We fit out one grocery chain's stores with night-time equipment, and the chain wants its shelves disinfected while the stores are closed.
We need a self-driving robot that passes along the aisles and treats the shelves with ultraviolet (UV-C) light.

1. Light both sides of an aisle in one pass, from the floor to 1.8 m, at 0.2 m/s. We will measure the dose on the first robot.
2. 50 robots a year.
3. Four hours' work per charge, with 0.5 m/s between aisles.
4. At most 600 mm wide, 700 mm long, 2.2 m high and 80 kg. It must turn round in 1.0 m.
5. Floors have 5 mm hollows and 1:12 ramps. It must stop before a stair edge, hold on a ramp without power, and roll by hand when dead.
6. The lamps go out before anybody comes within 2 m, from any side. No single electrical fault may defeat this or the emergency stop, which must be within reach from every side.
7. A stop control takes a 200 N blow. The lamps' protection takes 100 N.
8. Our docks have two sprung contacts on the robot's centre line, 109 and 131 mm above the floor, standing 50 mm out of the dock. They give 12 A. Allow 25 mm of sideways error.
9. Some robots will later carry our shelf-camera kit instead of the right-hand lamps. It has two upright light strips, 10 mm by 1.4 m, 100 mm apart. One camera sits 85 mm right of centre and 360 mm up. Its view falls at 30 degrees, 100 mm wide at the camera and 140 mm at the robot's side.
10. Store staff change battery, lamps, fuses and drive wheels with hand tools.
11. Dry stores, 10 to 30 °C.
12. Aim: 15,000 euros a robot, and 40,000 euros for all tooling.
13. The maker is a small robot builder with machining, welding, sheet-metal work and printing. Its suppliers mould, cast, forge, extrude, thermoform, spin, heat-treat, coat and assemble electronics.

# The design

**What the ramp and the lamps ask**

I plan for 70 kg. A 1:12 ramp pulls back with 70 × 9.81 × 0.083 = 57 N, and rolling resistance of 2% adds 14 N, so the drive must give 71 N continuously. Lamps, computer and drives take about 420 W, or 1,680 Wh in four hours. The other hard cases are a 200 N blow on a stop button, 100 N against a lamp guard, and a hand pushing a tall, narrow machine.

**Two fixed lamps, not one that turns**

At 0.2 m/s, four hours cover 2,880 m of aisle. A single lamp on a turning mast would have to pass every aisle twice, which halves that. So a tube stands upright on each side. Each is 1,476 mm long, and its glass between the end caps runs from 401 to 1,829 mm above the floor. The deck falls away outward, so nearly the whole tube also sees the bottom shelf. The guards reach 246 mm from the centre and the base 272 mm, so the base meets a shelf first.

**Keeping the driven wheels on a hollow floor**

Two driven wheels and casters turn the robot on the spot. On a rigid frame, a 5 mm hollow would leave a tyre hanging. Sprung drive wheels would cure that. But the springs would keep pressing up while the tower is pushed, and so help to tip it.

I use a bogie on each side. An arm rocks on a 12 mm pin 60 mm ahead of the axle, with the drive wheel behind and a caster in front. The lever divides each arm's load between its wheel and its caster, so nothing needs adjusting. The arm swings 5.8 degrees each way, which moves the wheel 60 × sin 5.8° = 6 mm. The tyres carry about 48% of the weight.

**Drive, brake and bearings**

- **Torque:** the motor's peak of 0.32 N m through 30:1 at 85% gives 8 N m a wheel. The rated 3 N m on a 75 mm radius gives 80 N for both wheels, against the 71 N needed.
- **Grip:** climbing at a friction of 0.3, the tyres hold about 90 N.
- **Brakes:** 0.16 N m × 30 / 0.075 m is 64 N a wheel, 128 N in all, or 2.2 times the ramp's pull. With 0.1 s delay the robot stops from 0.5 m/s in about 120 mm, and in about 180 mm down the ramp. The front floor sensors look 240 mm ahead of the front casters.
- **Bearings:** two 6003 bearings are centred 20 mm apart, the outer one inside the dished wheel. The tyre's middle is 6 mm outside it, so the weight loads it with 165 × 26 / 20 = 215 N. An Oldham coupling keeps this load off the gearbox.

**A low steel base and a slotted tower**

The base is welded from S355: a 6 mm floor plate and 3 mm walls. The battery, 17.5 kg, stands on the floor plate behind the motors. Welding suits 50 a year, because tabs and slots locate the pieces and no casting pattern is needed.

A self-supporting plastic tower would put the lamps' weight on its skin. A welded column would need a tapped boss for each device. Two 30 by 60 mm slotted aluminium posts take screws at any height, and spring pins set the heights that matter. A 100 N push on the top guard, 1,392 mm above the posts' feet, gives 70 N m a post. Even with a third of the solid bar's section modulus, 6,000 mm³, that is 12 MPa.

**Skins chosen for the tooling money**

Injection moulds for tower halves over 1.5 m tall would exceed the 40,000 euros. Hand-laid glass fibre needs cheap moulds but many hours. Vacuum-formed ABS needs one simple mould a cover: 4 mm sheet on the base, 3 mm on the tower. The shapes therefore need draft and an open side, and openings are routed afterwards. Small detailed pieces such as the door, the notch insert and the tabs are printed in nylon.

Warm ABS grows more than the posts, by about 0.063 mm per kelvin between the fixed seam screws and the upper lamp mounts. The 1.5 mm of play there takes 24 K.

For the camera kit, the right tower cover has an upright channel in its flared foot and two slots, 13 by 1,435 mm, closed by blanking strips. A notch in the base frees the camera's view.

**Putting the lamps out without software**

Two separate loops pass all three stop buttons. One goes on through four radar sensors to the ballasts' enable inputs, the other through their second contacts to the lamp relays. The drives have two loops as well, through the front safety edge. A welded relay or a software fault therefore defeats neither function. The computer, lidars, cameras, radars, ballasts, motors and battery are bought.

All three buttons are pressed downward, since a sideways blow high up could tip the robot. On the front and rear ones, 200 N acts 71 mm from the post. Their screws are 119 mm apart, so the pull is 119 N.

**Cables, assembly and service**

Cables climb the posts on tie mounts. Motor cables cross to the arms in loops, so that the arms can rock.

The chassis is welded and coated, then takes drives, casters, battery and boards. The tower is built on the bench and bolted on. Tower covers and lamp bars follow, then the side covers slide in under the tower's foot. The front cover goes on last, because the fuses lie behind it.

The battery leaves by the rear door. A lamp comes out forward once its five guards are unscrewed. A drive wheel needs the front cover and one side cover off (on the left also the deck's stop button), and the tower stays up.

**Check against the brief**

1. Reach is met: the tubes shine on shelves from the floor to above 1.8 m. The dose is to be tested.
2. Met: every process suits 50 a year.
3. Met by calculation: 80 Ah × 25.6 V = 2,048 Wh, or 4.9 hours at 420 W. Four hours need 1,680 / 2,048 = 82% of that, so a battery aged below this must be replaced. Speed is 0.5 m/s.
4. Met: 544 mm wide, about 624 mm long, 1,950 mm high, turning within 0.8 m. The changes named below take it to 596 by 694 mm; even with square corners it then turns within 2 × √(298² + 358²) = 932 mm. The 70 kg is an estimate, to be weighed with these changes, which add steel: the drives' rated 80 N climb the ramp with up to 80 / (9.81 × 0.103) = 79 kg.
5. Met by calculation for hollows on the level, for the ramp and, driving straight, for a stair edge. The frame stands on two arms and two fixed casters, so a hollow under one tyre can lift a rear caster by about 4 mm, and leaves that tyre less load. Climbing a ramp with a tyre in a hollow is to be tested, and so is turning beside an edge. Two knobs behind the door lift the brakes. On a slippery floor the tyres slide before the brakes give their full 128 N, so stopping distances there are to be tested.
6. Two loops cover a single electrical fault. The 2 m radar range through the covers is to be tested, also while the robot moves past shelves. Reach is met: the buttons are at the front and the rear, 895 mm up, and on the left of the deck, only about 320 mm up. Without the rear one, nobody behind the robot could reach a button. From the right, the front and rear ones lie 272 mm in from the base's edge.
7. Met by calculation for the front and rear stop buttons, and for the guards themselves: they bend 5 mm at 730 MPa, and hardened 420 steel yields near 1,300 MPa. Not shown for the deck's button: 4 mm of ABS sees about 21 MPa and yields near 40 MPa, which forming would reach by thinning it to 2.9 mm. The first cover must be measured there, and thicker sheet used if need be. Missed for the robot as a whole at the two highest guards. With casters and tyres standing 0.18 m out on average, 687 × 0.18 / 1.67 = 74 N sideways on the top one tips it. For 100 N they must stand 100 × 1.67 / 687 = 0.243 m out, where a caster swivels to 243 + 48 = 291 mm. So the base must be widened to 596 mm, with upright sides, straight but for the covers' draft, that no longer tuck in above the floor. With the casters swung inward the average falls to 0.234 m, and the top guard's upper end is 1.74 m up: 687 × 0.234 / 1.74 = 92 N. So 6 kg of steel must lie on the floor plate, making 76 kg. That is a bare 100 N at an estimated weight, so the push is to be tried on the finished robot, and more steel laid if it tips.
8. Met: the strips are 72 mm long at both heights. They lie 33 mm behind the safety edge, within the contacts' 50 mm. At 25 mm off line, 11 mm of strip are left, and the AWG14 leads carry the 12 A.
9. Met for the light strips and the view: the notch clears one falling at up to 35 degrees, 116 mm wide at the tower and about 160 mm at the side. Missed for the camera itself: the tower cover has no opening for it. Its outline has to be worked out from the camera's housing, whose size the brief doesn't give, and can be cut when the kit is fitted.
10. Met for lamps and fuses. Missed for battery and drive wheels: the battery is a 17.5 kg lift from near the floor, and a block must go under the floor plate to unload a tyre before its wheel comes off. A trolley must take the battery at floor-plate height, 30 mm, and lift it, and jacking screws in the plate must replace the block. Their places have to be worked out: an arm's pivot must rise more than 6 mm before its tyre leaves the floor, and the tall robot must stand safely meanwhile.
11. To be tested: I estimate the tower's air 12 K above the store. A cover that warms by 15 K rises 15 × 0.078 = 1.2 mm at the head. The gap under the cap is therefore 2 mm, enough for 2 / 0.078 = 26 K; one of 0.4 mm would close at 5 K.
12. Not costed: prices for the parts and the six cover moulds must be gathered and summed before release. Formed covers, printed small parts and identical left and right drives serve it.
13. Met: all of it lies within the maker's shop and suppliers.

Weak spots, all still open:

- At 1.5 m height, a rearward push of about 67 N can overturn the robot, depending on how the casters stand. The rear casters must move back by 70 of the 76 mm of length left, which adds 687 × 0.07 / 1.5 = 32 N. By estimate, 45 N toward the front rock it on to the arms' buffers. How far it can then be pushed before it falls has to be worked out for the new base.
- The safety edge gives 25 mm. That covers the 21 mm stop from 0.2 m/s on the level, but not the 30 mm it takes down the ramp, nor a stop from 0.5 m/s. There the lidars must slow the robot first, on the ramp to 0.15 m/s. There is no edge at the rear. The radars' loops must stop the drives too, which has to be tested at 0.5 m/s. For that the power board's circuit has to be worked out anew, since the brakes draw 0.6 A and the sensors' contacts now carry no more than 0.04 A.
- The guards keep trolleys and shelves off the glass, not hands. The lamps are dark before a hand is near, and their pins lie inside the holders, but the glass can still be hot or break, so each bar carries a warning label on both sides. Lamps with a fluoropolymer sleeve must also hold the splinters, and the time the glass takes to cool has to be measured.
- The deck's outer edge sees UV-C, and its paint will age. A coat that bears it has to be found by trial under a lamp.

**A tower that still falls too easily**

The model below still lacks the wider base with its casters and drives further out, its added steel, the rear casters further back, the sleeved lamps, the radars' stop of the drives, the jacking screws, the battery trolley and the opening for the kit's camera. All but that opening hold up its release. The base is the largest task: floor plate, covers, caster seats, brackets and safety edge have to be drawn anew round the new places of casters and drives.

design.py (build123d, millimetres) builds the pieces and their assembly, and ends with product, the parts list, where each made piece names the folder of its shop programs. Its other words: bodies: what moves as one, the first standing still; joins: how the copies of a body hold; joints: a tree, each at 0 in the pose drawn; after: joints that move first; holds_by: the pair that keeps a setting, or hand, or load; stops: copies that meet at the end of a range; couples: gears, screws, belts and cables; rolls: how it runs on the floor; cables: drawn only; order: each copy with the way it comes from, and how far; show: about six seconds of the product at work; along: threaded on before the wire is fixed; yearly: how many are made in a year; spec: the ratings, loads, sizes and flows of such a product; drives: what moves each axis; unit: two parts of one bought reducer or screw; harnesses: wires and cables with their ends, holds and runs, cut to length. Part 1 of 5:

FILE: design.py
"""Ultraviolet aisle robot: a differential-drive base, a fixed sensor tower and two lamp bars."""
import functools
import math

from build123d import *


RIGHT, LEFT, FRONT, REAR, UP, DOWN = (1, 0, 0), (-1, 0, 0), (0, 1, 0), (0, -1, 0), (0, 0, 1), (0, 0, -1)
BOTH = (1, -1)
ON_FACE = (Align.CENTER, Align.CENTER, Align.MIN)
SHEET = 3  # chassis and brackets; in all sheet the inner bend radius is one thickness
PITCH = {3: 0.5, 4: 0.7, 5: 0.8, 6: 1, 8: 1.25}
CLEAR = {3: 3.4, 4: 4.5, 5: 5.5, 6: 6.6, 8: 9}
CLINCH = {3: (4.2, 6.3, 1.5), 4: (5.4, 7.9, 2), 5: (6.4, 8.7, 2), 6: (8.7, 11, 4)}  # hole, body, height
GROMMET_HOLE, GROMMET_LIP, RING_TERMINAL = 12, 1.5, 0.8
INSERT_HOLE, RIVET_HOLE = {3: (4, 5.5), 5: (6, 11)}, 4.1  # heat-set inserts: diameter, depth
STANDOFF_D, STANDOFF_LENGTH, PCB = 4.2, 8, 1.6
BOARD_LIFT = STANDOFF_LENGTH - SHEET

# Base skin. The battery door faces -y; the robot drives toward +y.
BASE_X, BASE_REAR, BASE_FRONT, BASE_WIDEST = 272, 288, 302, 50  # half width, the two ends, y of the widest place
BASE_BOW, BASE_CORNER, BASE_WALL = 1900, 85, 4
SKIRT_Z, SEAM, SEAM_Y = 31, 0.8, 200  # lower edge, gap between covers, where the end covers begin
BASE_SIDE = [(SKIRT_Z - 3, 21), (105, 0), (370, 11)]  # height, and how far the side stands in there
DECK_TOP, DECK_CREST, DECK_RADIUS, DECK_FALL, DECK_EDGE = 349, -172, 1100, 0.05, 26
WELL_X, WELL_Y = 66, 150  # opening under the tower's foot
FOOT_RELIEF = (85, 175)  # y and radius of the cut that lets the front cover slide out from under the tower's foot
NOTCH = [(86, 58, 302), (150, 70, 296), (290, 82, 216)]  # x, half width and height of its floor
NOTCH_FLARE, NOTCH_LAP = 0.16, 10
INSERT_SEAM = [(94, 208), (110, 275)]  # y, z of the seam round the notch
LIDAR_SLOT = (400, 30, 197)  # length, height, z
BLOCK_WIDTH, BLOCK_HEIGHT, BLOCK_PIN = 30, 20, 44  # bonded blocks, and their pins' distance from the side
COVER_PIN, COVER_PIN_HOLE = (5, 20), 5.5  # diameter and length
BLOCK_MOUTH, BLOCK_SOLE, BLOCK_FINGER = 9, 6, (14, 3, 1.15)  # the slot's depth and height; root, thickness and barb of the catch
PEG = [(4.5, 0), (4.5, 6), (5.2, 7.5), (5.2, 9), (3, 14)]  # radius and length; it snaps into a grommet
SIDE_BLOCKS_Y, FRONT_BLOCKS_X, REAR_BLOCK_X, REAR_BLOCK_Z = (-97, 100), 70, 130, (160, 215)
DECK_BLOCK, DECK_BLOCK_ANGLES = (40, 36, 13), (0, 17.5)  # length, width, its screw under the deck; places on the arch
FRONT_SCREW_X, FRONT_SEATS, FRONT_SPOT_FACE = 62, [(299, 120), (297, 165)], 10  # y, z under the heads of the front cover's screws
# The safety edge meets a foot or a shelf before the cover does, and drops the brakes in 0.05 s.
# It gives 25, and the stop from the working speed of 0.2 m/s takes 21.
EDGE_REACH, EDGE_HALF, EDGE_Z, EDGE_ROUND = 32, 230, (38, 66), 12
EDGE_SOCKET, EDGE_WINDOW = (70, 282, 57), (20, 10, 5)  # its socket's mouth, and the slot for it in the cover

# Battery door
DOOR_X, DOOR_TOP, DOOR_CORNER, DOOR_SWING = 114, 315, 4.5, 110
DOOR_RIBS_Z, DOOR_RIB = (85, 155), (92, -273, 3)  # half length, inner edge, thickness
RECESS_MOUTH, RECESS_FLOOR = (-290, 56, 86, 170, 288), (-269, 33, 37, 211, 268)  # y, half widths above and below, z from and to
GAUGE_SIZE, GAUGE_Z = (56, 42), 240
HINGE_AT, HINGE_Z, HINGE_LENGTH, HINGE_PAD_Y = (-113.6, -285.5), (90, 260), 48, -270
HINGE_HOLE_X, HINGE_HOLE_Z = 11, 15
LOCK_AT, LOCK_GRIP, LOCK_DEPTH = (90, -284.5, 176), 7, 17
DOOR_BUFFER_Z = 225  # the shut door rests on it
RELEASE_Z, RELEASE_DEPTH, RELEASE_TRAVEL = 200, 16, 7  # knobs that lift the brakes; while one is pulled the drives are dead

# Chassis
FLOOR_Z, FLOOR_SHEET, FLOOR_INSET, BUMPER_HEIGHT, BUMPER_INSET = 30, 6, 22, 8, (21, 32)
UNDERSIDE = FLOOR_Z - FLOOR_SHEET
WALL_X, WALL_REAR, WALL_FRONT, WALL_TOP = 91, -250, 238, 272
WALL_OUT = WALL_X + SHEET
WALL_RESTS_Y, WALL_NOSE_Z, DOOR_POST_Z, BEND_RELIEF = (128, 196), (145, 175), (64, 292), 5
MOTOR_PASS, WALL_WINDOW = (84, 300, 25), (90, 130, 20, (-170, 230))  # width, height, corner radius, middle
BULKHEAD_WINDOWS = [(40, 32, 12, (47, 228)), (40, 32, 12, (-47, 228)), (110, 50, 20, (0, 84))]  # for fingers at the control board's plugs; for air
TAB, TABS_Y, BULKHEAD_TABS_X, BULKHEAD_Y = 30, 75, 50, -47
DECK_PLATE, DECK_SCREWS = (250, 180, 10), [(112 * s, y) for s in BOTH for y in (-70, 0, 70)]
CASTER_X, CASTER_FRONT, CASTER_REAR = 168, 212, -198  # as far out as the skirt lets them swivel
CASTER_HEIGHT, CASTER_D, CASTER_TRAIL, CASTER_HOLES = 85, 60, 18, 46
CASTER_ROOM, CASTER_SWAY = CASTER_D / 2 + CASTER_TRAIL + 2.5, 3  # the front ones sway with their arms
CASTER_CHANNEL = (38, 40, 35)  # half width, height, and reach past the swivel
BATTERY_WIDTH, BATTERY_HEIGHT, BATTERY_REAR = 176, 272, -246
BATTERY_STEP = (-94, 232)  # from this y on it is lower, to pass under the deck plate
BATTERY_SOCKET_Z, BATTERY_PLUG_WINDOW, BATTERY_PLUG_HOLES = 245, (34, 12, 1), 44  # XT60 contacts
GUIDE_PINS, GUIDE_HOLE, GUIDE_REACH, PLUG_FLOAT = 25, 5, 14, 1.5  # the pins' tips catch the pack 1.7 off line
PLUG_SCREW, SEAM_SCREW = (3, 2.5, 4, 3.1, 11), (4, 6, 5, 6, 7.5)  # shoulder screws: thread and its length, shoulder and its length, head
BATTERY_GRIP_Z, BATTERY_HANDLE_Y = 185, -150
RETAINER, RETAINER_X, RETAINER_Z, RETAINER_PAD = (225, 26, 4), 106, 135, (150, 20, 6)  # the pad is squeezed by a third
TRAY_Z, TRAY_Y, TRAY_SCREWS = 208, (15, 208), [(40, 188), (180, 188)]
TRAY_X, TRAY_FLANGE, TRAY_WINDOWS = WALL_X - 0.3, 30, [(110, 60, 10), (100, 36, 10)]
DROP_PASS, STOP_PASS = (56, 244), (150, 254)  # y, z of the holes for the cables of the drop sensors and of the deck's stop button
INNER_TIE, OUTER_TIES = (22, 252), {"front": (140, 235), "middle": (-25, 238), "aft": (-108, 222), "rear": (-205, 150)}  # y, z on the walls
EDGE_TIES, DUMP_TIES, HEEL_TIE_Z = [(185, 250), (222, 128)], [(150, 110), (-52, 195)], 110  # on the right wall; left wall and tray; rear castors' brackets
# Drop sensors see the floor on the castors' tracks, 240 ahead of the front ones, and 64 behind the rear ones, 100 once these have swung round.
# The brakes stop the robot after 0.1 s: in 120 from 0.5 m/s, in 180 down a ramp of 1:12, and in 43 from the 0.25 m/s allowed in reverse.
DROP_X, DROP_TILT, DROP_KNEE_Z, DROP_REACH, DROP_WINDOW = 180, 40, 143, 21, (30, 123)  # the window: diameter, z
DROP_Y, DROP_BRACKET, DROP_SCREW_Z, DROP_SCREWS = 231.5, 34, 128, 18
DROP_ARM, DROP_ARM_TAB = 20, 12  # heights
DROP_HOLE, DROP_DEPTH = 12.5, 22
REAR_DROP, REAR_DROP_Y, REAR_DROP_SCREWS, REAR_DROP_NECK = (32, 10, 7), -253.5, 24, (4.5, 12)  # in gaps of the bumper, 1 above its lower edge
DUMP, DUMP_AT, DUMP_HOLES = (16, 50, 16), (-52, 90), [(10.7, 19.85), (-10.7, -19.85)]  # brake resistor, standard 50 W housing
NOSE_Y, NOSE_TOP, NOSE_WALL, NOSE_SCREW, NOSE_FOOT = (226, 270), 150, 5, (42, 216), (7, 12)
CONTACT_WINDOW, CONTACT_Z, CONTACT_SIZE, CONTACT_HOLES = (92, 48), (131, 109), (72, 12), 44
CONTACT_SEAT, CONTACT_SHEET, CONTACT_NUT, CONTACT_STUD = 295, 6, 3.2, 45
LIDAR_Y, LIDAR_HOLES = 246, (40, 28)

# Boards: size, hole spacing and middle
POWER_BOARD, POWER_HOLES, POWER_Y = (170, 106), (156, 96), 152
POWER_PROPS = [(-14, -48), (14, 48)]  # two more screws beside the large plugs
CONTROL_BOARD, CONTROL_HOLES, CONTROL_Y = (150, 70), (140, 60), 56
DRIVE_BOARD, DRIVE_HOLES, DRIVE_AT = (84, 76), (74, 66), (45, 168)
LIGHT_BOARD, LIGHT_PLUG_X, LEDS_X = (110, 20), 48, (-38, -26, 26, 38)
VOLTS = 25.6
# Nets of the plugs, from pin 1 on
POWER_LINK = ["+24V", "GND", "DRIVES_ON", "RIGHT_ON", "LEFT_ON", "STRIKE", "READY", "ALONE_A", "DOCKED", "DRIVES_LIVE", "RIGHT_LIVE", "LEFT_LIVE",
              "ALONE_B", "ARMED_A", "ARMED_B"]
DRIVE_LINK = ["+24V", "GND", "EN", "DIR", "PWM", "FAULT", "RELEASE", "ENC_A", "ENC_B"]
MOTOR_PINS, ENCODER_PINS = ["U", "V", "W", "GND", "H1", "H2", "H3", "+5V"], ["+5V", "GND", "ENC_A", "ENC_B"]
DRIVE_SUPPLY, BRAKE_PINS, LEVER_PINS = ["DRIVES", "GND", "RUN_A"], ["BRAKE_FEED", "BRAKE"], ["LEVER_IN", "LEVER_OUT"]  # the last follow the other two
LEVER_LOOP = ["EDGE_B", "LEVER_B", "RUN_B"]  # before, between and behind the switches of the right and the left brake lever
FRONT_STOP_PINS, DECK_STOP_PINS = ["+24V", "STOP_A1", "+24V", "STOP_B1"], ["STOP_A1", "STOP_A2", "STOP_B1", "STOP_B2"]
EDGE_PINS, DUMP_PINS = ["STOP_A2", "RUN_A", "STOP_B2", "EDGE_B"], ["DRIVES", "DUMP"]
LIGHT_PINS, SERIAL_PINS = ["+24V", "LIGHTS"], ["GND", "TX", "RX"]  # RS-232
BALLAST_PINS = ["GND", "CLEAR_A", "ENABLE"]  # a ballast's pin 1 is its supply
# The motion sensors' two loops come back on a plug of their own, and no two neighbouring pins can bridge a contact.
MOTION_FEED, MOTION_RETURN = ["+24V", "GND", "STOP_A2", "GND", "STOP_B2"], ["CLEAR_A", "GND", "CLEAR_B"]
MOTION_IN, MOTION_OUT, MOTION_TEST = (1, 3, 4, 5), (2, 6, 7, 9), 8  # a sensor's pins for supply, ground and the loops; its test input
TEST_PINS = [f"TEST_{k}" for k in range(1, 5)]

# Drive module, drawn for the right wheel
WHEEL_D, WHEEL_WIDTH, TRACK, RIM_D, GEAR_RATIO = 150, 40, 390, 120, 30
AXLE_Z, WHEEL_X = WHEEL_D / 2, (TRACK - WHEEL_WIDTH) / 2
WHEEL_GAP, WHEEL_PULL = 4, 20  # the wheel comes off outward by this much, then upward out of its slot
# The tyres carry 48% of the weight, and more under forward braking.
ARM_X, ARM_WIDTH, ARM_SWING, PIVOT_Y, PIVOT_Z = 130, 30, 5.8, 60, 55
ARM_TAIL, ARM_NOSE, ARM_TOP = (-68, -12.5), (156, -16.5), CASTER_HEIGHT - AXLE_Z  # end and underside, from the wheel's axis
BUFFERS_Y, SEAT_SCREWS_Y, SEAT_THREAD = (-55, 135), (117, 143), 17
SEAT_SHEET, SEAT_PAD, SEAT_EDGE = 10, 68, 12  # the front castor's seat: thickness, width over the castor, reach behind its screws
ARM_EYE = (PIVOT_Y, PIVOT_Z - AXLE_Z)
ARM_MIDDLE, ARM_BOSS_D, ARM_EYE_D, ARM_BLEND = ARM_X + ARM_WIDTH / 2, 66, 26, 20
PILOT_D, BOLT_CIRCLE, SHAFT_D, SHAFT_END = 40, 52, 14, 147  # the gearbox's output face
ENCODER_X, BRAKE_X, MOTOR_X, GEARBOX_X, MOTOR_SOCKET_Y = 6, 18, 42, 80, 37
MOTOR_HOLES = (36, 36)
LEVER_X, LEVER_Y, LEVER_SWING, BOWDEN_Y = 24, -24, 30, -37  # the brake's release lever and its cable
COUPLING_X, COUPLING_D, COUPLING_KEY_X, COUPLING_KEYWAY = 134, 30, 141, 9.3  # Oldham coupling: the axle may lie 0.5 off the gearbox's shaft
DOG_WIDTH, DOG_DEPTH, DOG_PLAY, DISC_WEB, DISC_LENGTH = 8, 4, 0.1, 3.8, 11
BEARING_BORE, BEARING_D, BEARING_WIDTH, BEARINGS_X = 17, 35, 10, (164, 184)  # 6003
AXLE_X, HOUSING_X, HUB_END = 155, 157, 223
KEY, KEY_LENGTH, KEY_X, KEY_DEPTH = 5, 14, 213, 3  # DIN 6885
HUB_KEYWAY, HUB_HOLE_D, HUB_HOLE_CIRCLE = 10.8, 22, 72
PIN_D, PIN_X, BUSH_D = 12, 172, 16
FORK = (48, 40, 6, 40)  # channel: width, height, wall, length
FORK_HOLES, FORK_DOWELS, DOWEL = [(11, 0), (-11, 0)], [(14, 12), (-14, -12)], (4, 10)
DIAMOND = (4.02, 3.9, 1, 3)  # each fork's second pin: shank, head over its lands, their width, head across its relief
BUFFER_D, BUFFER_HEIGHT = 18, 20
# The brakes pull 128 N in all, 1.5 times what a slope of 7 degrees asks. The front castors stay down to 174 N of tyre force, the rear ones to 196 N;
# the drives' speed ramps ask for 100 N at most.
BRAKE_TORQUE = 0.16  # N m

# Turned pieces as radius and length, outside and inside
PIN = [(8.5, 0), (9, 0.5), (9, 3), (5.985, 3), (5.985, 55), (5, 56)]
PIN_GROOVE = (9, 51.5, 1.15)  # for an E-clip DIN 6799: diameter, place, width
BUSH = [(12, 0), (12, 2.7), (8.025, 2.7), (8.025, 14), (7.6, 15)]
BUSH_BORE = [(6.01, 0), (6.01, 14.6), (6.4, 15)]  # closes to 12 H7 as the bush is pressed in
INNER_SPACER, INNER_SPACER_BORE = [(11, 0), (11, 9.7), (10.7, 10)], [(8.55, 0), (8.55, 9.7), (8.85, 10)]
OUTER_SPACER, OUTER_SPACER_BORE = [(17.45, 0), (17.45, 9.7), (17.15, 10)], [(15.5, 0), (15.5, 9.7), (15.8, 10)]
WHEEL_CAP, WHEEL_CAP_BORE = [(14, 0), (14, 3), (13, 4)], [(3.3, 0), (3.3, 4)]
AXLE = [(14.5, 0), (15, 0.5), (15, 7), (11, 7), (11, 9), (8.505, 9), (8.505, 39), (8.49, 40), (8.49, 66), (7.5, 67)]  # 17 k6, then f7
AXLE_THREAD = 15
COUPLING, COUPLING_BORE = [(15, 0), (15, 16.5), (14.5, 17)], [(7, 0), (7, 17)]
HOUSING = [(19.5, 0), (19.98, 0.5), (19.98, 3), (32, 3), (32, 10.5), (31.5, 11), (21, 11), (21, 38.5), (20, 39.5)]
HOUSING_BORE = [(18, 0), (17.5, 1), (17.5, 37), (15.5, 37), (15.5, 39.5)]
HOUSING_GROOVE = (37, 5.4, 1.6)  # for a circlip DIN 472
HUB = [(59, 0), (60, 1), (60, 39), (59, 40), (18, 40), (18, 47), (17, 48)]
HUB_BORE = [(55, 0), (54, 1), (54, 26), (51, 29), (9, 29), (8.5, 29.5), (8.5, 48)]

# Tower skin
DRAFT, TOWER_WALL, TOWER_EDGE = 0.055, 3, 7
TOWER_X, TOWER_Y = 85, 168  # half width and half length at waist and head
FOOT_Z, FOOT_X, FOOT_Y, FLARE_BOTTOM, FLARE_X_TOP, WAIST_Z = 345, 143, 238, 235, 700, 745
SCOOP = [(-200, 762), (-102, 870), (-92.6, 1761), (-200, 1811)]  # y, z along the seam
SCOOP_BOW, HEAD_TOP, HEAD_ARCH = 450, 1893, 320
BAY_HALF = 68  # half width of the channel through the right flare
EYE_LIGHT, WAIST_LIGHT = (42, 1730, 68, 16), (42, 762, 66, 15)  # x, z, length, height
ARC_LIGHT, LENS_GAP = (1870, 230, 68, 14), 0.4  # crown, radius, half span, width
STRIP_Y, STRIP_Z, STRIP_SLOT, STRIP_SCREW_Z, STRIP_SHEET = 50, (362, 1797), 13, 1297, 2
SEAM_Z, SEAM_STANDOFFS, SEAM_HOLE = (416, 724, 1232, 1703), (140, 90, 20, 15), 8  # sunk screws on the seam, and the standoffs behind them
SEAM_TAB, SEAM_TAB_HOLE, GROWTH = (8, 28, 24, 2.95), 5.3, 1.5  # reach past the seam, length, height, thickness; play for the warm covers
VENT, VENTS_Z = (100, 6), range(1680, 1800, 12)  # air leaves through the left cover, behind the bar
CAP_D, CAP_TOP, CAP_PLUG, CAP_HOLES = 136, 1901, (102, 70), (92, 56)
CAP_GAP = 2  # above the tower covers, which rise 1.2 there when they warm by 15 K
CAP_GRIP, CAP_ROOF, CAP_BORE = 12, 5, 28  # under its screws' heads, under the lidar, and for the lidar's plug
PUCK_D, PUCK_HEIGHT, PUCK_LID, PUCK_HOLES = 94, 49, 10, (44, 44)

# Tower frame
POST, POST_Y, POST_CELL, POST_THREAD = (60, 30), 50, 15, 23
POST_Z, POST_TOP = WALL_TOP + DECK_PLATE[2], 1788
POST_SIDE, POST_FACE = POST[0] / 2, POST_Y + POST[1] / 2
SOCKET_Z, ARMS_Z, MIDDLE_RIB_Z = 610, (797, 1641), 1400
RIBS_Z, RIB_HEIGHT, RIB_HALF, CLEVIS_HOLES = (SOCKET_Z, ARMS_Z[0], MIDDLE_RIB_Z, ARMS_Z[1]), 58, 29, (32, 32)
POST_PIN, POST_PIN_DEPTH, POST_PIN_HOLE, RIB_PIN_Y = (3, 12), 5, 3.2, 61  # spring pins set the height of ribs, computer and light boards
SLEEVE = (16, 3.2)  # each clevis is clamped to its rib through four of these, and the covers float round them
SLEEVE_HOLE = SLEEVE[0] + 2 * GROWTH
PANEL_HOLE, STOP_D, SOCKET_D = 22.3, 36, 28  # IEC 60947-5-1 mounting hole
SOCKET_HOLE, WINDOW_GAP = SOCKET_D + 1, 1  # in the covers
STOP_DEPTH, SOCKET_DEPTH = 32, 12
# All stop buttons are struck from above, so that a blow can't tip the robot: one in each scoop, one on the left of the deck
POD, POD_Y, POD_Z, POD_WALL, POD_SCREWS_Z, DECK_STOP = 44, 136, (800, 866), 5, (786, 905), (-190, 150)
POD_OPENING_Z, POD_TIE, STOP_TIE_Z = (785, 866), (88, 802), 740  # the last on the rear post
RAIL_TOP, RAIL_SCREWS_Z, RAIL_FOOT = 565, (320, 545), (52, 25)
BALLAST, BALLAST_Z, BALLAST_HOLES = (34, 56, 160), 440, 176
COMPUTER, COMPUTER_Z, COMPUTER_HOLES = (130, 52, 120), 510, 140
ANTENNA_X, PORTS_Y = 20, 96  # the computer's sockets: x, above or below, kind, mouth
PORTS = {"power": (28, -1, "pluggable 3.81 2", (11, 8.2)), "serial": (14, -1, "JST XH 3", (5.7, 9.8)), "lidar": (-22, -1, "RJ45", (8, 12)),
         "rear": (38, 1, "USB-A", (5.2, 12.5)), "front": (54, 1, "USB-A", (5.2, 12.5)), "puck": (-50, 1, "RJ45", (8, 12)),
         "fan": (-52, -1, "JST PH 2", (5, 6.2))}
FAN_HOLES, FAN_DEPTH = (71.5, 71.5), 25  # standard 80 mm fan
# Four radar sensors look through the covers along the diagonals, 120 degrees each, past the bars: their fields close all round within 0.6 m
PLATE_SCREWS_Z, PLATE_STANDOFF, PLATE_FLAT, PLATE_WING = (640, 690), 75, 12, 42
MOTION, MOTION_AT, MOTION_Z, MOTION_HOLES = (24, 36, 10), 28, 660, [(7, 25), (-7, 25)]
BROW_Y, BROW_ANGLE, CAMERA, CAMERA_AT, CAMERA_HOLES, CAMERA_PLUG_X = 84, 25, (90, 25, 25), 41, 45, 37
CHEEK_X, CHEEK_BOARD_Z, CAP_STANDOFF = 68, 1858, 90
TIES_Z, TIE_HEIGHT = (705, 845, 975, 1105, 1235, 1355, 1445, 1585, 1690), 6
RAIL_TIES_Z, DECK_TIE, TRAY_TIE = (378, 523), (58, 78), (38, 195)
NECK_TIE_Z, HEAD_TIE_Y, LIDAR_TIES = 1755, 33, [(180, 250), (-19, 330)]

# Lamp bar, drawn for the right side
BAR_Z, BAR_LENGTH, BAR_SHEET = 345, 1540, 1.5
BAR_BACK, BAR_KNEE, BAR_LIP, BAR_BACK_HALF, BAR_HALF = 169, 191, 213, 39, 62
ARM_HEIGHT, ARM_BOLT_X, ARM_RIVET_X, ARM_RIVETS, CLEVIS_TIP, CLEVIS_PLAY = 55, 106, 199, 36, 131, 0.3
GUARD_WIRE, GUARD_X, GUARD_DROP, GUARD_BEND, GUARD_LAP = 4, 244, 140, 10, 14
GUARD_FLAT, GUARD_SCREW_X = (15, 1.6, 7.8), 205  # its coined ends: length, thickness, width
GUARD_Z, GUARD_PITCH, GUARDS = 554, 280, 5
GUARDS_Z = [GUARD_Z + k * GUARD_PITCH for k in range(GUARDS)]
WARNING, WARNING_AT = (16, 100, 0.3), (203, 1114)  # label; x, z on both sides of a bar, between the guards' screws
CAP_EAR = (28, 10)  # y, z of an end cap's screws
LAMP_X, LAMP_D, HOLDER_HEIGHT, HOLDER_HOLES = 199, 19, 32, 24
BOX, BOX_Z, BOX_POCKET, BOX_HOLES = (20, 40, 90), 350, (22, 78), [(-15.5, 15), (15.5, 75)]
LID_HOLES = [(-y, z) for y, z in BOX_HOLES]
PLUG_EXIT, LAMP_CABLE = (34, 32), 6.2  # the angled plug's reach and drop; its cable
GLAND_THREAD = (12, 1.5)
LEAD_Z, EARTH_AT = 371, (6, 402)  # where the lamp's lead passes the reflector, and y, z of its earth screw
BAR_INSIDE, GLAND_X = BAR_HALF - BAR_SHEET, BAR_BACK - BOX[0] / 2

# ---------------------------------------------------------------- outer bodies

def slab(x0, x1, y0, y1, z0, z1):
    """A block between these bounds."""
    return Solid.make_box(x1 - x0, y1 - y0, z1 - z0, Plane((x0, y0, z0)))


def deck_height(y, x=0):
    """The deck arches down toward the front and falls to both sides."""
    return DECK_TOP - DECK_RADIUS + math.sqrt(DECK_RADIUS ** 2 - (y - DECK_CREST) ** 2) - DECK_FALL * abs(x)


def base_plan(inset):
    """Four bowed sides with round corners."""
    with BuildSketch(mode=Mode.PRIVATE) as plan:
        Rectangle(4 * BASE_X, 4 * BASE_FRONT)
        for turn, reach, along in ((0, BASE_X, BASE_WIDEST), (90, BASE_REAR, 0), (180, BASE_X, -BASE_WIDEST), (270, BASE_FRONT, 0)):
            with Locations(Rot(0, 0, turn) * Pos(BASE_BOW - reach, along)):
                Circle(BASE_BOW - inset, mode=Mode.INTERSECT)
        fillet(plan.vertices(), BASE_CORNER - inset)
    return plan.sketch.face()


@functools.cache
def base_body(inset=0):
    """The base as one solid, or the room that lies inset under its skin."""
    (z0, d0), (z1, d1), (z2, d2) = BASE_SIDE
    edge, core = BASE_X - inset, 40
    with BuildPart(mode=Mode.PRIVATE) as part:
        with BuildSketch(Plane.XZ, mode=Mode.PRIVATE) as side:
            with BuildLine():
                lean = Line((edge - d2, z2), (edge - d1, z1))
                tuck = TangentArc(lean @ 1, (edge - d0 - inset * 0.15, z0 - inset * 0.1), tangent=lean % 1)
                Polyline(tuck @ 1, (BASE_X - core, (tuck @ 1).Y), (BASE_X - core, z2), lean @ 0)
            make_face()
        plan = base_plan(core)
        extrude(plan.moved(Pos(0, 0, z0 - inset * 0.1)), amount=z2 - z0 + inset * 0.1, dir=(0, 0, 1))
        for arc in plan.edges():
            a, b = arc @ 0 - arc.arc_center, arc @ 1 - arc.arc_center
            a = a if a.cross(b).Z > 0 else b
            place = Pos(arc.arc_center + a) * Rot(0, 0, math.degrees(math.atan2(a.Y, a.X))) * Pos(core - BASE_X, 0)
            revolve(side.sketch.face().moved(place), Axis(arc.arc_center, (0, 0, 1)), math.degrees(arc.length / arc.radius))
        split(bisect_by=Plane.YZ)
        with BuildSketch(Plane.YZ.offset(-10), mode=Mode.PRIVATE) as sky:
            with BuildLine():
                crown = CenterArc((DECK_CREST, DECK_TOP - DECK_RADIUS + 10 * DECK_FALL), DECK_RADIUS - inset, 60, 40)
                Polyline(crown @ 1, (-400, 450), (400, 450), crown @ 0)
            make_face()
        extrude(sky.sketch, amount=320, dir=(1, 0, -DECK_FALL), mode=Mode.SUBTRACT)
        deck = max((f for f in part.faces() if f.normal_at().Z > 0.8), key=lambda f: f.area)
        fillet([e for e in deck.edges() if e.center().X > 1], DECK_EDGE - inset)
        mirror(about=Plane.YZ)
    return part.part.solid()


def notch_body(grow=0):
    """The lowest camera's line of sight through the right side of the base."""
    with BuildPart(mode=Mode.PRIVATE) as part:
        for x, half, floor in NOTCH:
            with BuildSketch(Plane.YZ.offset(x - grow)):
                lean = (400 - floor) * NOTCH_FLARE
                Polygon((-half - grow, floor - grow), (half + grow, floor - grow), (half + grow + lean, 400 - grow),
                        (-half - grow - lean, 400 - grow), align=None)
        loft(ruled=True)
    return part.part


def tower_section(z, inset, bay):
    """Half the tower's outline: a flat side between two noses, with draft at the seam. bay: the flat side stays upright, as a channel in the flare."""
    (half_x, half_y, full), (next_x, next_y, _) = flare(z), flare(z + 1)
    step, past = half_x - TOWER_X, 6 + inset
    run = 6 + 0.1 * step
    blend, shift = 8 * math.tanh(math.hypot(step, run) / 25), inset * math.tan(math.atan2(step, run) / 2)
    half_x, half_y = half_x - inset * math.hypot(1, half_x - next_x), half_y - inset * math.hypot(1, half_y - next_y)
    start, full, sides = BAY_HALF + run + blend, full + inset * (full - 2) / 90, []  # a fuller inside keeps the wall even
    for way in (1, -1):
        along, side = Vector(0, way, 0), []
        if bay:
            root, ridge = Vector(TOWER_X - inset, way * (BAY_HALF + shift), z), Vector(half_x, way * (BAY_HALF + run + shift), z)
            up, hollow, crest = (ridge - root).normalized(), blend / 2 + shift, blend - shift
            side = [Edge.make_bezier(root - along * hollow, root, root + up * hollow), Edge.make_line(root + up * hollow, ridge - up * crest),
                    Edge.make_bezier(ridge - up * crest, ridge, ridge + along * crest)]
        oval = [(math.cos(math.radians(a)) ** (2 / full), math.sin(math.radians(a)) ** (2 / full)) for a in (0, 14, 30, 46, 62, 78)]
        nose = [*((half_x * u, start + (half_y - start - DRAFT * half_x * u) * v) for u, v in oval), (-past, half_y + DRAFT * past)]
        sides.append([*side, Edge.make_spline([Vector(x, way * y, z) for x, y in nose], [along, Vector(-1, way * DRAFT, 0)])])
    return Wire([Edge.make_line(sides[1][0] @ 0, sides[0][0] @ 0), *sides[0], Edge.make_line(sides[0][-1] @ 1, sides[1][-1] @ 1), *sides[1][::-1]])


def flare(z):
    """Half width, half length and fullness of the tower at this height."""
    down = lambda start: max(start - z, 0) / (start - FOOT_Z)
    ease = lambda t, k: (math.hypot(t, k) - k) / (math.hypot(1, k) - k)
    return (TOWER_X + (FOOT_X - TOWER_X) * ease(down(FLARE_X_TOP), 0.5), TOWER_Y + (FOOT_Y - TOWER_Y) * ease(down(WAIST_Z), 0.6),
            1.9 + 0.65 * ease(down(WAIST_Z), 0.6))


def scoop_body(inset):
    """What the long scoop takes from the door side of the tower, up to the brow. The front has its mirror image"""
    with BuildSketch(Plane.YZ, mode=Mode.PRIVATE) as side:
        Polygon(*SCOOP, align=None)
        fillet(side.vertices().sort_by(Axis.X)[-2:], 12)
        if inset:
            offset(amount=inset, kind=Kind.INTERSECTION)
    rim = side.sketch.face().outer_wire()
    return Solid.make_loft([rim.moved(Pos(x, DRAFT * x + x * x / (2 * SCOOP_BOW), 0)) for x in (-20, 45, 110)])


@functools.cache
def shaft_body(inset=0):
    """The right half of waist, shaft and head."""
    scoop = scoop_body(inset)
    with BuildPart(mode=Mode.PRIVATE) as part:
        extrude(Face(tower_section(WAIST_Z, inset, False)), amount=HEAD_TOP + 10 - WAIST_Z, dir=(0, 0, 1))
        add([scoop, scoop.mirror(Plane.XZ)], mode=Mode.SUBTRACT)
        with BuildSketch(Plane.YZ.offset(-20), mode=Mode.PRIVATE) as sky:
            with BuildLine():
                top = HEAD_TOP + 20 * DRAFT
                crown = CenterArc((0, top - HEAD_ARCH), HEAD_ARCH - inset, 50, 80)
                Polyline(crown @ 1, (-250, top + 50), (250, top + 50), crown @ 0)
            make_face()
        extrude(sky.sketch, amount=140, dir=(1, 0, -DRAFT), mode=Mode.SUBTRACT)
        sides = [f for f in part.faces() if f.center().X > 1 and f.bounding_box().min.Z < WAIST_Z + 1 < f.center().Z]
        rims = [e for f in sides for e in f.edges()]
        fillet([e for e in rims if rims.count(e) == 1 and e.center().X > 1 and e.center().Z > WAIST_Z + 1], TOWER_EDGE - 0.9 * inset)
    return part.part.solid()


@functools.cache
def flare_body(inset=0, bay=False):
    """The right half of the flared foot."""
    return Solid.make_loft([tower_section(FLARE_BOTTOM + (WAIST_Z - FLARE_BOTTOM) * k / 17, inset, bay) for k in range(18)])


@functools.cache
def tower_body(inset=0, bay=False):
    """The right half of the tower as one solid, or the room that lies inset under its skin."""
    skin = [f for body in (flare_body(inset, bay), shaft_body(inset)) for f in body.faces() if abs(f.center().Z - WAIST_Z) > 0.01]
    return Solid(Shell([Face(f.outer_wire()) if f.geom_type != GeomType.PLANE and f.bounding_box().size.X < 0.01 else f for f in skin])).fix()


# ---------------------------------------------------------------- features that many pieces share

def seat(at, way):
    """A place whose z points along way."""
    return Location(Plane(at, z_dir=way))


def grid(spacing):
    """The corners of a rectangle about the origin."""
    return [(sx * spacing[0] / 2, sy * spacing[1] / 2) for sx in BOTH for sy in BOTH]


def drill(d, depth, points, way=UP):
    """Flat-bottomed holes into a face that looks along way."""
    with Locations(*[seat(at, way) for at in points]):
        Cylinder(d / 2, depth, align=(Align.CENTER, Align.CENTER, Align.MAX), mode=Mode.SUBTRACT)


def tap(size, depth, points, way=UP):
    """Blind threads, with the tap drill three pitches deeper."""
    drill(size, depth, points, way)
    drill(size - PITCH[size], depth + 3 * PITCH[size], points, way)


def rod(d, z0, z1, mode=Mode.ADD):
    """A cylinder on the z axis."""
    with Locations((0, 0, z0)):
        Cylinder(d / 2, z1 - z0, align=ON_FACE, mode=mode)


def turn(outside, inside=None):
    """Revolves a profile of radii and lengths about z."""
    inside = inside or [(0, outside[0][1]), (0, outside[-1][1])]
    revolve(Face(Wire.make_polygon([(r, 0, z) for r, z in outside + inside[::-1]])), Axis.Z)


def prism(sketch, plane, start, end):
    """A flat sketch laid on a plane and drawn out along its normal."""
    return Compound([Solid.extrude(plane.offset(start) * face, plane.z_dir * (end - start)) for face in sketch.faces()])


def bent(points, thickness=SHEET):
    """The section of a sheet that is bent along this middle line."""
    points = [Vector(*p) for p in points]
    ways = [(b - a).normalized() for a, b in zip(points, points[1:])]
    pairs = list(zip(ways[:1] + ways, ways + ways[-1:]))
    mitres = [Vector(-(a + b).Y, (a + b).X) * (thickness / 2 / (1 + a.dot(b))) for a, b in pairs]
    with BuildSketch(mode=Mode.PRIVATE) as section:
        Polygon(*[p - m for p, m in zip(points, mitres)], *[p + m for p, m in zip(points, mitres)][::-1], align=None)
        for p, m, (a, b) in list(zip(points, mitres, pairs))[1:-1]:
            inward = m * math.copysign(1, a.cross(b).Z)
            fillet(section.vertices().sort_by_distance(p + inward)[0], thickness)
            fillet(section.vertices().sort_by_distance(p - inward)[0], 2 * thickness)
    return section.sketch


def window(width, height, radius, at=(0, 0), angle=0):
    """A rectangle with round corners; a slot if the radius is half its height."""
    with BuildSketch(mode=Mode.PRIVATE) as outline:
        with Locations(at):
            if 2 * radius == height:
                SlotOverall(width, height, rotation=angle)
            else:
                RectangleRounded(width, height, radius, rotation=angle)
    return outline.sketch


# ---------------------------------------------------------------- base covers

def door_opening():
    """The doorway in x and z, with reliefs for the hinges."""
    with BuildSketch(mode=Mode.PRIVATE) as outline:
        RectangleRounded(2 * DOOR_X, DOOR_TOP, DOOR_CORNER, align=(Align.CENTER, Align.MIN))
        with Locations(*[(-DOOR_X, z) for z in HINGE_Z]):
            RectangleRounded(12, HINGE_LENGTH + 8, DOOR_CORNER)
    return outline.sketch


def insert_outline(grow=0):
    """The seam round the notch insert, seen from the side."""
    (low_y, low_z), (high_y, high_z) = INSERT_SEAM
    with BuildSketch(mode=Mode.PRIVATE) as side:
        half = [(low_y + grow, low_z - grow), (high_y + grow, high_z), (high_y + grow, 360)]
        Polygon(*half, *[(-y, z) for y, z in half[::-1]], align=None)
        fillet(side.vertices().group_by(Axis.Y)[0], 12 + grow)
    return side.sketch


def insert_zone(grow=0):
    return prism(insert_outline(grow), Plane.YZ, WELL_X, 310).solid()


def make_rear_cover():
    with BuildPart() as part:
        add(base_body() & slab(-300, 300, -320, -SEAM_Y - SEAM / 2, SKIRT_Z, 400))
        add(base_body(BASE_WALL), mode=Mode.SUBTRACT)
        add(prism(door_opening(), Plane.XZ, 240, 300), mode=Mode.SUBTRACT)
    return part.part


def front_windows():
    """Lidar slot, and the windows of the charging contacts and the drop sensors"""
    (length, height, z), (d, drop_z) = LIDAR_SLOT, DROP_WINDOW
    with BuildSketch(mode=Mode.PRIVATE) as eyes:
        with Locations(*[(s * DROP_X, drop_z) for s in BOTH]):
            Circle(d / 2)
    return [window(length, height, height / 2, (0, z)), window(*CONTACT_WINDOW, 8, (0, sum(CONTACT_Z) / 2)), *eyes.faces()]


def make_front_cover():
    with BuildPart() as part:
        add(base_body() & slab(-300, 300, SEAM_Y + SEAM / 2, 320, SKIRT_Z, 400))
        add(base_body(BASE_WALL), mode=Mode.SUBTRACT)
        for opening in (*front_windows(), window(*EDGE_WINDOW, EDGE_SOCKET[::2])):
            add(prism(opening, Plane.XZ, -320, -250), mode=Mode.SUBTRACT)
        drill(2 * FOOT_RELIEF[1], 110, [(0, FOOT_RELIEF[0], DECK_TOP)])
        drill(FRONT_SPOT_FACE, BASE_WALL, FRONT_SCREWS, REAR)
        drill(CLEAR[5], BASE_WALL, FRONT_SCREWS, FRONT)
    return part.part


def tower_well():
    return window(2 * WELL_X, 2 * WELL_Y, 20)


@functools.cache
def side_cover():
    with BuildPart(mode=Mode.PRIVATE) as part:
        add(base_body() & slab(SEAM / 2, 300, -SEAM_Y + SEAM / 2, SEAM_Y - SEAM / 2, SKIRT_Z, 400))
        add(base_body(BASE_WALL), mode=Mode.SUBTRACT)
        add(prism(tower_well(), Plane.XY, 250, 400), mode=Mode.SUBTRACT)
    return part.part


def make_left_cover():
    with BuildPart() as part:
        mirror(side_cover(), Plane.YZ)
        with Locations(STOPS[1]):
            Cylinder(PANEL_HOLE / 2, 4 * BASE_WALL, mode=Mode.SUBTRACT)
    return part.part


def make_right_cover():
    with BuildPart() as part:
        add(side_cover())
        add(insert_zone(), mode=Mode.SUBTRACT)
    return part.part


def make_notch_insert():
    with BuildPart() as part:
        add(base_body() & insert_zone(-SEAM))
        add(base_body(BASE_WALL + 0.15) & insert_zone(NOTCH_LAP))  # lap for the adhesive
        add(base_body(BASE_WALL + 2.5) - notch_body(3), mode=Mode.SUBTRACT)
        add(notch_body(), mode=Mode.SUBTRACT)
    return part.part


def recess_body(grow=0):
    """The dished frame round the battery's gauge."""
    with BuildPart(mode=Mode.PRIVATE) as part:
        for y, above, below, z0, z1 in (RECESS_MOUTH, RECESS_FLOOR):
            with BuildSketch(Plane.XZ.offset(-y - grow)) as rim:
                side = grow / 2
                Polygon((-below - side, z0 - side), (below + side, z0 - side), (above + side, z1 + side), (-above - side, z1 + side), align=None)
                fillet(rim.vertices(), 6 + side)
        loft(ruled=True)
    return part.part


def make_door():
    x, y, z = LOCK_AT
    with BuildPart() as part:
        add(base_body() & prism(window(2 * (DOOR_X - SEAM), DOOR_TOP - SEAM - SKIRT_Z, 4, (0, (DOOR_TOP - SEAM + SKIRT_Z) / 2)), Plane.XZ, 245,
                                300).solid())
        pads = [slab(-DOOR_X, HINGE_AT[0] + 20, -300, HINGE_PAD_Y, h - HINGE_LENGTH / 2, h + HINGE_LENGTH / 2) for h in HINGE_Z]
        pads.append(slab(RETAINER_X - 10, DOOR_X, -300, WALL_REAR - BUFFER_HEIGHT, DOOR_BUFFER_Z - 10, DOOR_BUFFER_Z + 10))
        ribs = [slab(-DOOR_RIB[0], DOOR_RIB[0], -300, DOOR_RIB[1], h, h + DOOR_RIB[2]) for h in DOOR_RIBS_Z]
        add(base_body(BASE_WALL).cut(recess_body(BASE_WALL), *pads, *ribs), mode=Mode.SUBTRACT)
        add(recess_body(), mode=Mode.SUBTRACT)
        add(prism(window(*GAUGE_SIZE, 3, (0, GAUGE_Z)), Plane.XZ, 250, 300), mode=Mode.SUBTRACT)
        add([slab(-DOOR_X - 1, HINGE_AT[0] + 6, -300, -260, h - HINGE_LENGTH / 2 - 1, h + HINGE_LENGTH / 2 + 1) for h in HINGE_Z], mode=Mode.SUBTRACT)
        drill(*INSERT_HOLE[3], [(HINGE_AT[0] + HINGE_HOLE_X, HINGE_PAD_Y, h + s * HINGE_HOLE_Z) for h in HINGE_Z for s in BOTH], FRONT)
        with Locations(seat(LOCK_AT, FRONT)):
            Cylinder(14, LOCK_GRIP, align=ON_FACE)
        with BuildSketch(Plane.XZ.offset(-y)):  # standard cam lock hole, 19 with flats of 16
            with Locations((x, z)):
                Circle(9.8)
                Rectangle(16.6, 20, mode=Mode.INTERSECT)
        extrude(amount=-LOCK_GRIP, mode=Mode.SUBTRACT)
    return part.part


def make_cover_block():
    """Slides over the floor plate and snaps onto a pin. Its origin is on the pin, and +y points at the cover."""
    r, (root, thick, barb) = COVER_PIN_HOLE / 2, BLOCK_FINGER
    with BuildPart() as part:
        add(slab(-BLOCK_WIDTH / 2, BLOCK_WIDTH / 2, -BLOCK_MOUTH, 50, 0, BLOCK_HEIGHT))
        add(base_body(BASE_WALL + 0.1).moved(Pos(0, BLOCK_PIN - BASE_FRONT, -FLOOR_Z)), mode=Mode.INTERSECT)
        with BuildSketch():
            Circle(r)
            Polygon((-r, 0), (-r, -3), (-r - 2, -BLOCK_MOUTH), (r + 2, -BLOCK_MOUTH), (r, -3), (r, 0), align=None)
        extrude(amount=BLOCK_HEIGHT, mode=Mode.SUBTRACT)
        # The slot in the sole bears on the pin; the catch above it only keeps the cover in.
        add(slab(r - 0.5, r + thick + 2, -BLOCK_MOUTH, root, BLOCK_SOLE, BLOCK_HEIGHT), mode=Mode.SUBTRACT)
        with BuildSketch(Plane.XY.offset(BLOCK_SOLE + 1)):
            Polygon((r + 0.5, root), (r + 0.5, -0.5), (r - barb, -2.5), (r - barb, -3), (r + 2, -BLOCK_MOUTH), (r + 0.5 + thick, -BLOCK_MOUTH),
                    (r + 0.5 + thick, root), align=None)
        extrude(amount=BLOCK_HEIGHT - BLOCK_SOLE - 1)
    return part.part


def deck_block(start):
    length, width, depth = DECK_BLOCK
    return slab(start, length, -width / 2, width / 2, -9, 2 * depth) & base_body(BASE_WALL + 0.1).moved(PEG_BLOCKS[0].inverse())


def make_deck_block():
    """Holds the front of a side cover's deck to the wall. Its origin is on its screw."""
    with BuildPart() as part:
        add(deck_block(0))
        drill(*INSERT_HOLE[5], [(0, 0, 0)], LEFT)
    return part.part


def make_peg_block():
    """Holds the rear of a side cover's deck by a grommet in the wall, so the battery can stay in."""
    with BuildPart() as part:
        add(deck_block(GROMMET_LIP))
        with BuildSketch():
            Polygon((GROMMET_LIP, 0), *[(GROMMET_LIP - along, r) for r, along in PEG], (GROMMET_LIP - PEG[-1][1], 0), align=None)
        revolve(axis=Axis.X)
    return part.part


def make_right_rear_block():
    with BuildPart() as part:
        add(slab(REAR_BLOCK_X - 7, REAR_BLOCK_X + 13, -300, WALL_REAR, REAR_BLOCK_Z[0] - 12, REAR_BLOCK_Z[1] + 12))
        add(base_body(BASE_WALL + 0.1), mode=Mode.INTERSECT)
        drill(*INSERT_HOLE[5], [(REAR_BLOCK_X, WALL_REAR, z) for z in REAR_BLOCK_Z], FRONT)
    return part.part


def make_left_rear_block():
    return mirror(make_right_rear_block(), Plane.YZ)


def rim_strips():
    """The rubber rim under the floor plate, from left to right. It is parted at the front and at both rear drop sensors."""
    with BuildSketch(mode=Mode.PRIVATE) as rim:
        add(base_plan(BUMPER_INSET[0]))
        add([base_plan(BUMPER_INSET[1]), *caster_rooms()], mode=Mode.SUBTRACT)
        Rectangle(SEAM, BASE_FRONT, align=(Align.CENTER, Align.MIN), mode=Mode.SUBTRACT)
        with Locations(*[(s * CASTER_X, REAR_DROP_Y) for s in BOTH]):
            Rectangle(REAR_DROP[0] + 2 * SEAM, 4 * REAR_DROP[1], mode=Mode.SUBTRACT)
    return rim.faces().sort_by(Axis.X)


def make_bumper():
    with BuildPart() as part:
        extrude(rim_strips()[2], amount=BUMPER_HEIGHT / 2, both=True)
    return part.part


def make_rear_bumper():
    with BuildPart() as part:
        extrude(rim_strips()[1], amount=BUMPER_HEIGHT / 2, both=True)
    return part.part


# ---------------------------------------------------------------- chassis

def caster_rooms():
    with BuildSketch(mode=Mode.PRIVATE) as rooms:
        for places, sway in ((CASTERS[::2], CASTER_SWAY), (CASTERS[1::2], 0)):
            with Locations(*places):
                Circle(CASTER_ROOM + sway)
    return rooms.faces()


def make_floor_plate():
    """Carries both bogies' pivots. The walls' tabs lie against the outer edges of their slots, the bulkhead's against the front ones."""
    with BuildPart() as part:
        with BuildSketch(Plane.XY.offset(-FLOOR_SHEET)):
            add(base_plan(FLOOR_INSET))
            add(caster_rooms(), mode=Mode.SUBTRACT)
            with GridLocations(TRACK + WHEEL_PULL - WHEEL_GAP / 2, 0, 2, 1):
                RectangleRounded(WHEEL_WIDTH + WHEEL_PULL + 1.5 * WHEEL_GAP, WHEEL_D - 14, 6, mode=Mode.SUBTRACT)
            with GridLocations(2 * WALL_OUT - FLOOR_SHEET, 2 * TABS_Y, 2, 2):
                Rectangle(FLOOR_SHEET + 0.2, TAB + 0.2, mode=Mode.SUBTRACT)
            with Locations(*[(s * BULKHEAD_TABS_X, BULKHEAD_Y + SHEET - FLOOR_SHEET / 2) for s in BOTH]):
                Rectangle(TAB + 0.2, FLOOR_SHEET + 0.2, mode=Mode.SUBTRACT)
        extrude(amount=FLOOR_SHEET)
        for d, places in ((REAR_DROP_NECK[0], REAR_DROPS), (3, HEEL_SCREWS + DUMP_SCREWS), (5, BUFFERS[:4] + NOSE_SCREWS), (6, FORK_SCREWS),
                          (DOWEL[0], DOWELS), (COVER_PIN[0], BLOCKS)):
            drill(d, FLOOR_SHEET, [(at.position.X, at.position.Y) for at in places])
    return part.part


def make_right_wall():
    rest = lambda y: (y, deck_height(y, WALL_OUT) - BASE_WALL - 0.7)  # these edges back the deck when it is leant on
    rear, middle, relief = WALL_REAR + 2 * SHEET, WALL_X + SHEET / 2, WALL_TOP - 2 * SHEET
    flange, (near, far), (low, high), back = DECK_PLATE[1] / 2, WALL_RESTS_Y, DOOR_POST_Z, rear + BEND_RELIEF
    notch = [(flange + 2 * BEND_RELIEF, relief - BEND_RELIEF), (flange, relief - BEND_RELIEF), (flange, relief)]
    with BuildPart() as part:
        with BuildSketch(Plane.YZ.offset(WALL_X)):
            with BuildLine():
                Polyline(rest(back), (back, high), (rear, high), (rear, low), (back, low), (back, FLOOR_Z),
                         (WALL_FRONT, FLOOR_Z), (WALL_FRONT, WALL_NOSE_Z[0]), (far, WALL_NOSE_Z[1]), rest(far))
                ThreePointArc(rest(far), rest((near + far) / 2), rest(near))
                Polyline(rest(near), *notch, *[(-y, z) for y, z in notch[::-1]], rest(-near))
                ThreePointArc(rest(-near), rest((back - near) / 2), rest(back))
            make_face()
            with Locations(*[(s * TABS_Y, FLOOR_Z) for s in BOTH]):
                Rectangle(TAB, 2 * SHEET)
            add([window(*MOTOR_PASS), window(*WALL_WINDOW)], mode=Mode.SUBTRACT)
            with Locations(DROP_PASS):
                Circle(GROMMET_HOLE / 2, mode=Mode.SUBTRACT)
            with Locations((CASTER_REAR, CASTER_HEIGHT + SHEET / 2)):
                Rectangle(TAB + 0.2, SHEET + 0.2, mode=Mode.SUBTRACT)
            with Locations((DROP_Y - SHEET / 2, DROP_SCREW_Z)):
                Rectangle(SHEET + 0.2, DROP_ARM_TAB + 0.2, mode=Mode.SUBTRACT)
        extrude(amount=SHEET)
        add(prism(bent([(middle, relief - 4), (middle, WALL_TOP - SHEET / 2), (DECK_PLATE[0] / 2, WALL_TOP - SHEET / 2)]), Plane.XZ, -flange, flange))
        add(prism(bent([(middle, rear + 4), (middle, WALL_REAR + SHEET / 2), (REAR_BLOCK_X + 10, WALL_REAR + SHEET / 2)]), Plane.XY, low, high))
        drill(CLINCH[6][0], SHEET, [(x, y, WALL_TOP) for x, y in DECK_SCREWS if x > 0])
        drill(CLEAR[5], SHEET, [(WALL_OUT, y, z) for y, z in TRAY_SCREWS], RIGHT)
        drill(CLEAR[5], SHEET, [DECK_BLOCKS[0].position], RIGHT)
        drill(GROMMET_HOLE, SHEET, [PEG_BLOCKS[0].position], RIGHT)
        drill(CLINCH[5][0], SHEET, [(RETAINER_X, WALL_REAR, z) for z in (RETAINER_Z, DOOR_BUFFER_Z)], REAR)
        drill(CLINCH[4][0], SHEET, [(HINGE_HOLE_X - HINGE_AT[0], WALL_REAR, z + s * HINGE_HOLE_Z) for z in HINGE_Z for s in BOTH], REAR)
        drill(CLEAR[5], SHEET, [(REAR_BLOCK_X, WALL_REAR, z) for z in REAR_BLOCK_Z], REAR)
        drill(8.2, SHEET, [RELEASES[0].position], REAR)
    return part.part


def make_left_wall():
    wall = make_right_wall()
    with BuildPart() as part:
        mirror(wall, Plane.YZ)
        drill(GROMMET_HOLE, SHEET, [(-WALL_OUT, *STOP_PASS)], LEFT)
    return part.part

def make_bulkhead():
    with BuildPart() as part:
        with BuildSketch(Plane.XZ):
            with Locations((0, FLOOR_Z)):
                Rectangle(2 * WALL_X - 0.2, BATTERY_STEP[1], align=(Align.CENTER, Align.MIN))
            with Locations(*[(s * BULKHEAD_TABS_X, FLOOR_Z) for s in BOTH]):
                Rectangle(TAB, 2 * SHEET)
            add([window(*size) for size in BULKHEAD_WINDOWS], mode=Mode.SUBTRACT)
            add(window(*BATTERY_PLUG_WINDOW, (0, BATTERY_SOCKET_Z)), mode=Mode.SUBTRACT)
        extrude(amount=-SHEET)
        drill(3, SHEET, [(s * BATTERY_PLUG_HOLES / 2, 0, BATTERY_SOCKET_Z) for s in BOTH], REAR)
        drill(STANDOFF_D, SHEET, [(s * DRIVE_AT[0] + x, 0, DRIVE_AT[1] + z) for s in BOTH for x, z in grid(DRIVE_HOLES)], REAR)
    return part.part


def make_caster_bracket():
    """Its origin is on the swivel's axis; the wall is toward -x."""
    root, (half, rise, reach) = WALL_OUT - CASTER_X, CASTER_CHANNEL
    with BuildPart() as part:
        add(prism(bent([(-half, rise), (-half, SHEET / 2), (half, SHEET / 2), (half, rise)]), Plane.YZ, root, reach))
        add(slab(root - SHEET, root, -TAB / 2, TAB / 2, 0, SHEET))
        drill(CLINCH[6][0], SHEET, grid((CASTER_HOLES, CASTER_HOLES)), DOWN)
    return part.part


def make_drop_arm():
    """Welded to a wall, it holds a drop sensor's bracket over the front castor."""
    with BuildPart() as part:
        with BuildSketch(Plane.XZ):
            for start, height in ((WALL_X, DROP_ARM_TAB), (WALL_OUT, DROP_ARM)):
                with Locations((start, 0)):
                    Rectangle(DROP_X + DROP_BRACKET / 2 - start, height, align=(Align.MIN, Align.CENTER))
        extrude(amount=SHEET / 2, both=True)
        fillet(part.edges().filter_by(Axis.Y).group_by(Axis.X)[-1], 3)
        drill(4, SHEET, [(DROP_X + s * DROP_SCREWS / 2, SHEET / 2, 0) for s in BOTH], FRONT)
    return part.part


def make_drop_bracket():
    """Aims a drop sensor at the floor ahead."""
    knee, tip = DROP_KNEE.position, (DROP_KNEE * Pos(0, 0, DROP_REACH + 13)).position
    with BuildPart() as part:
        add(prism(bent([(knee.Y, DROP_SCREW_Z - 8), (knee.Y, knee.Z), (tip.Y, tip.Z)]), Plane.YZ, -DROP_BRACKET / 2, DROP_BRACKET / 2))
        drill(CLEAR[4], SHEET, [(s * DROP_SCREWS / 2, DROP_Y, DROP_SCREW_Z) for s in BOTH], REAR)
        with Locations(DROP_KNEE * seat((0, 0, DROP_REACH), FRONT)):
            Cylinder(DROP_HOLE / 2, 2 * SHEET, mode=Mode.SUBTRACT)
    return part.part


def make_battery_retainer():
    with BuildPart() as part:
        with BuildSketch():
            RectangleRounded(*RETAINER)
        extrude(amount=SHEET)
        drill(CLEAR[5], SHEET, [(s * RETAINER_X, 0) for s in BOTH], DOWN)
    return part.part
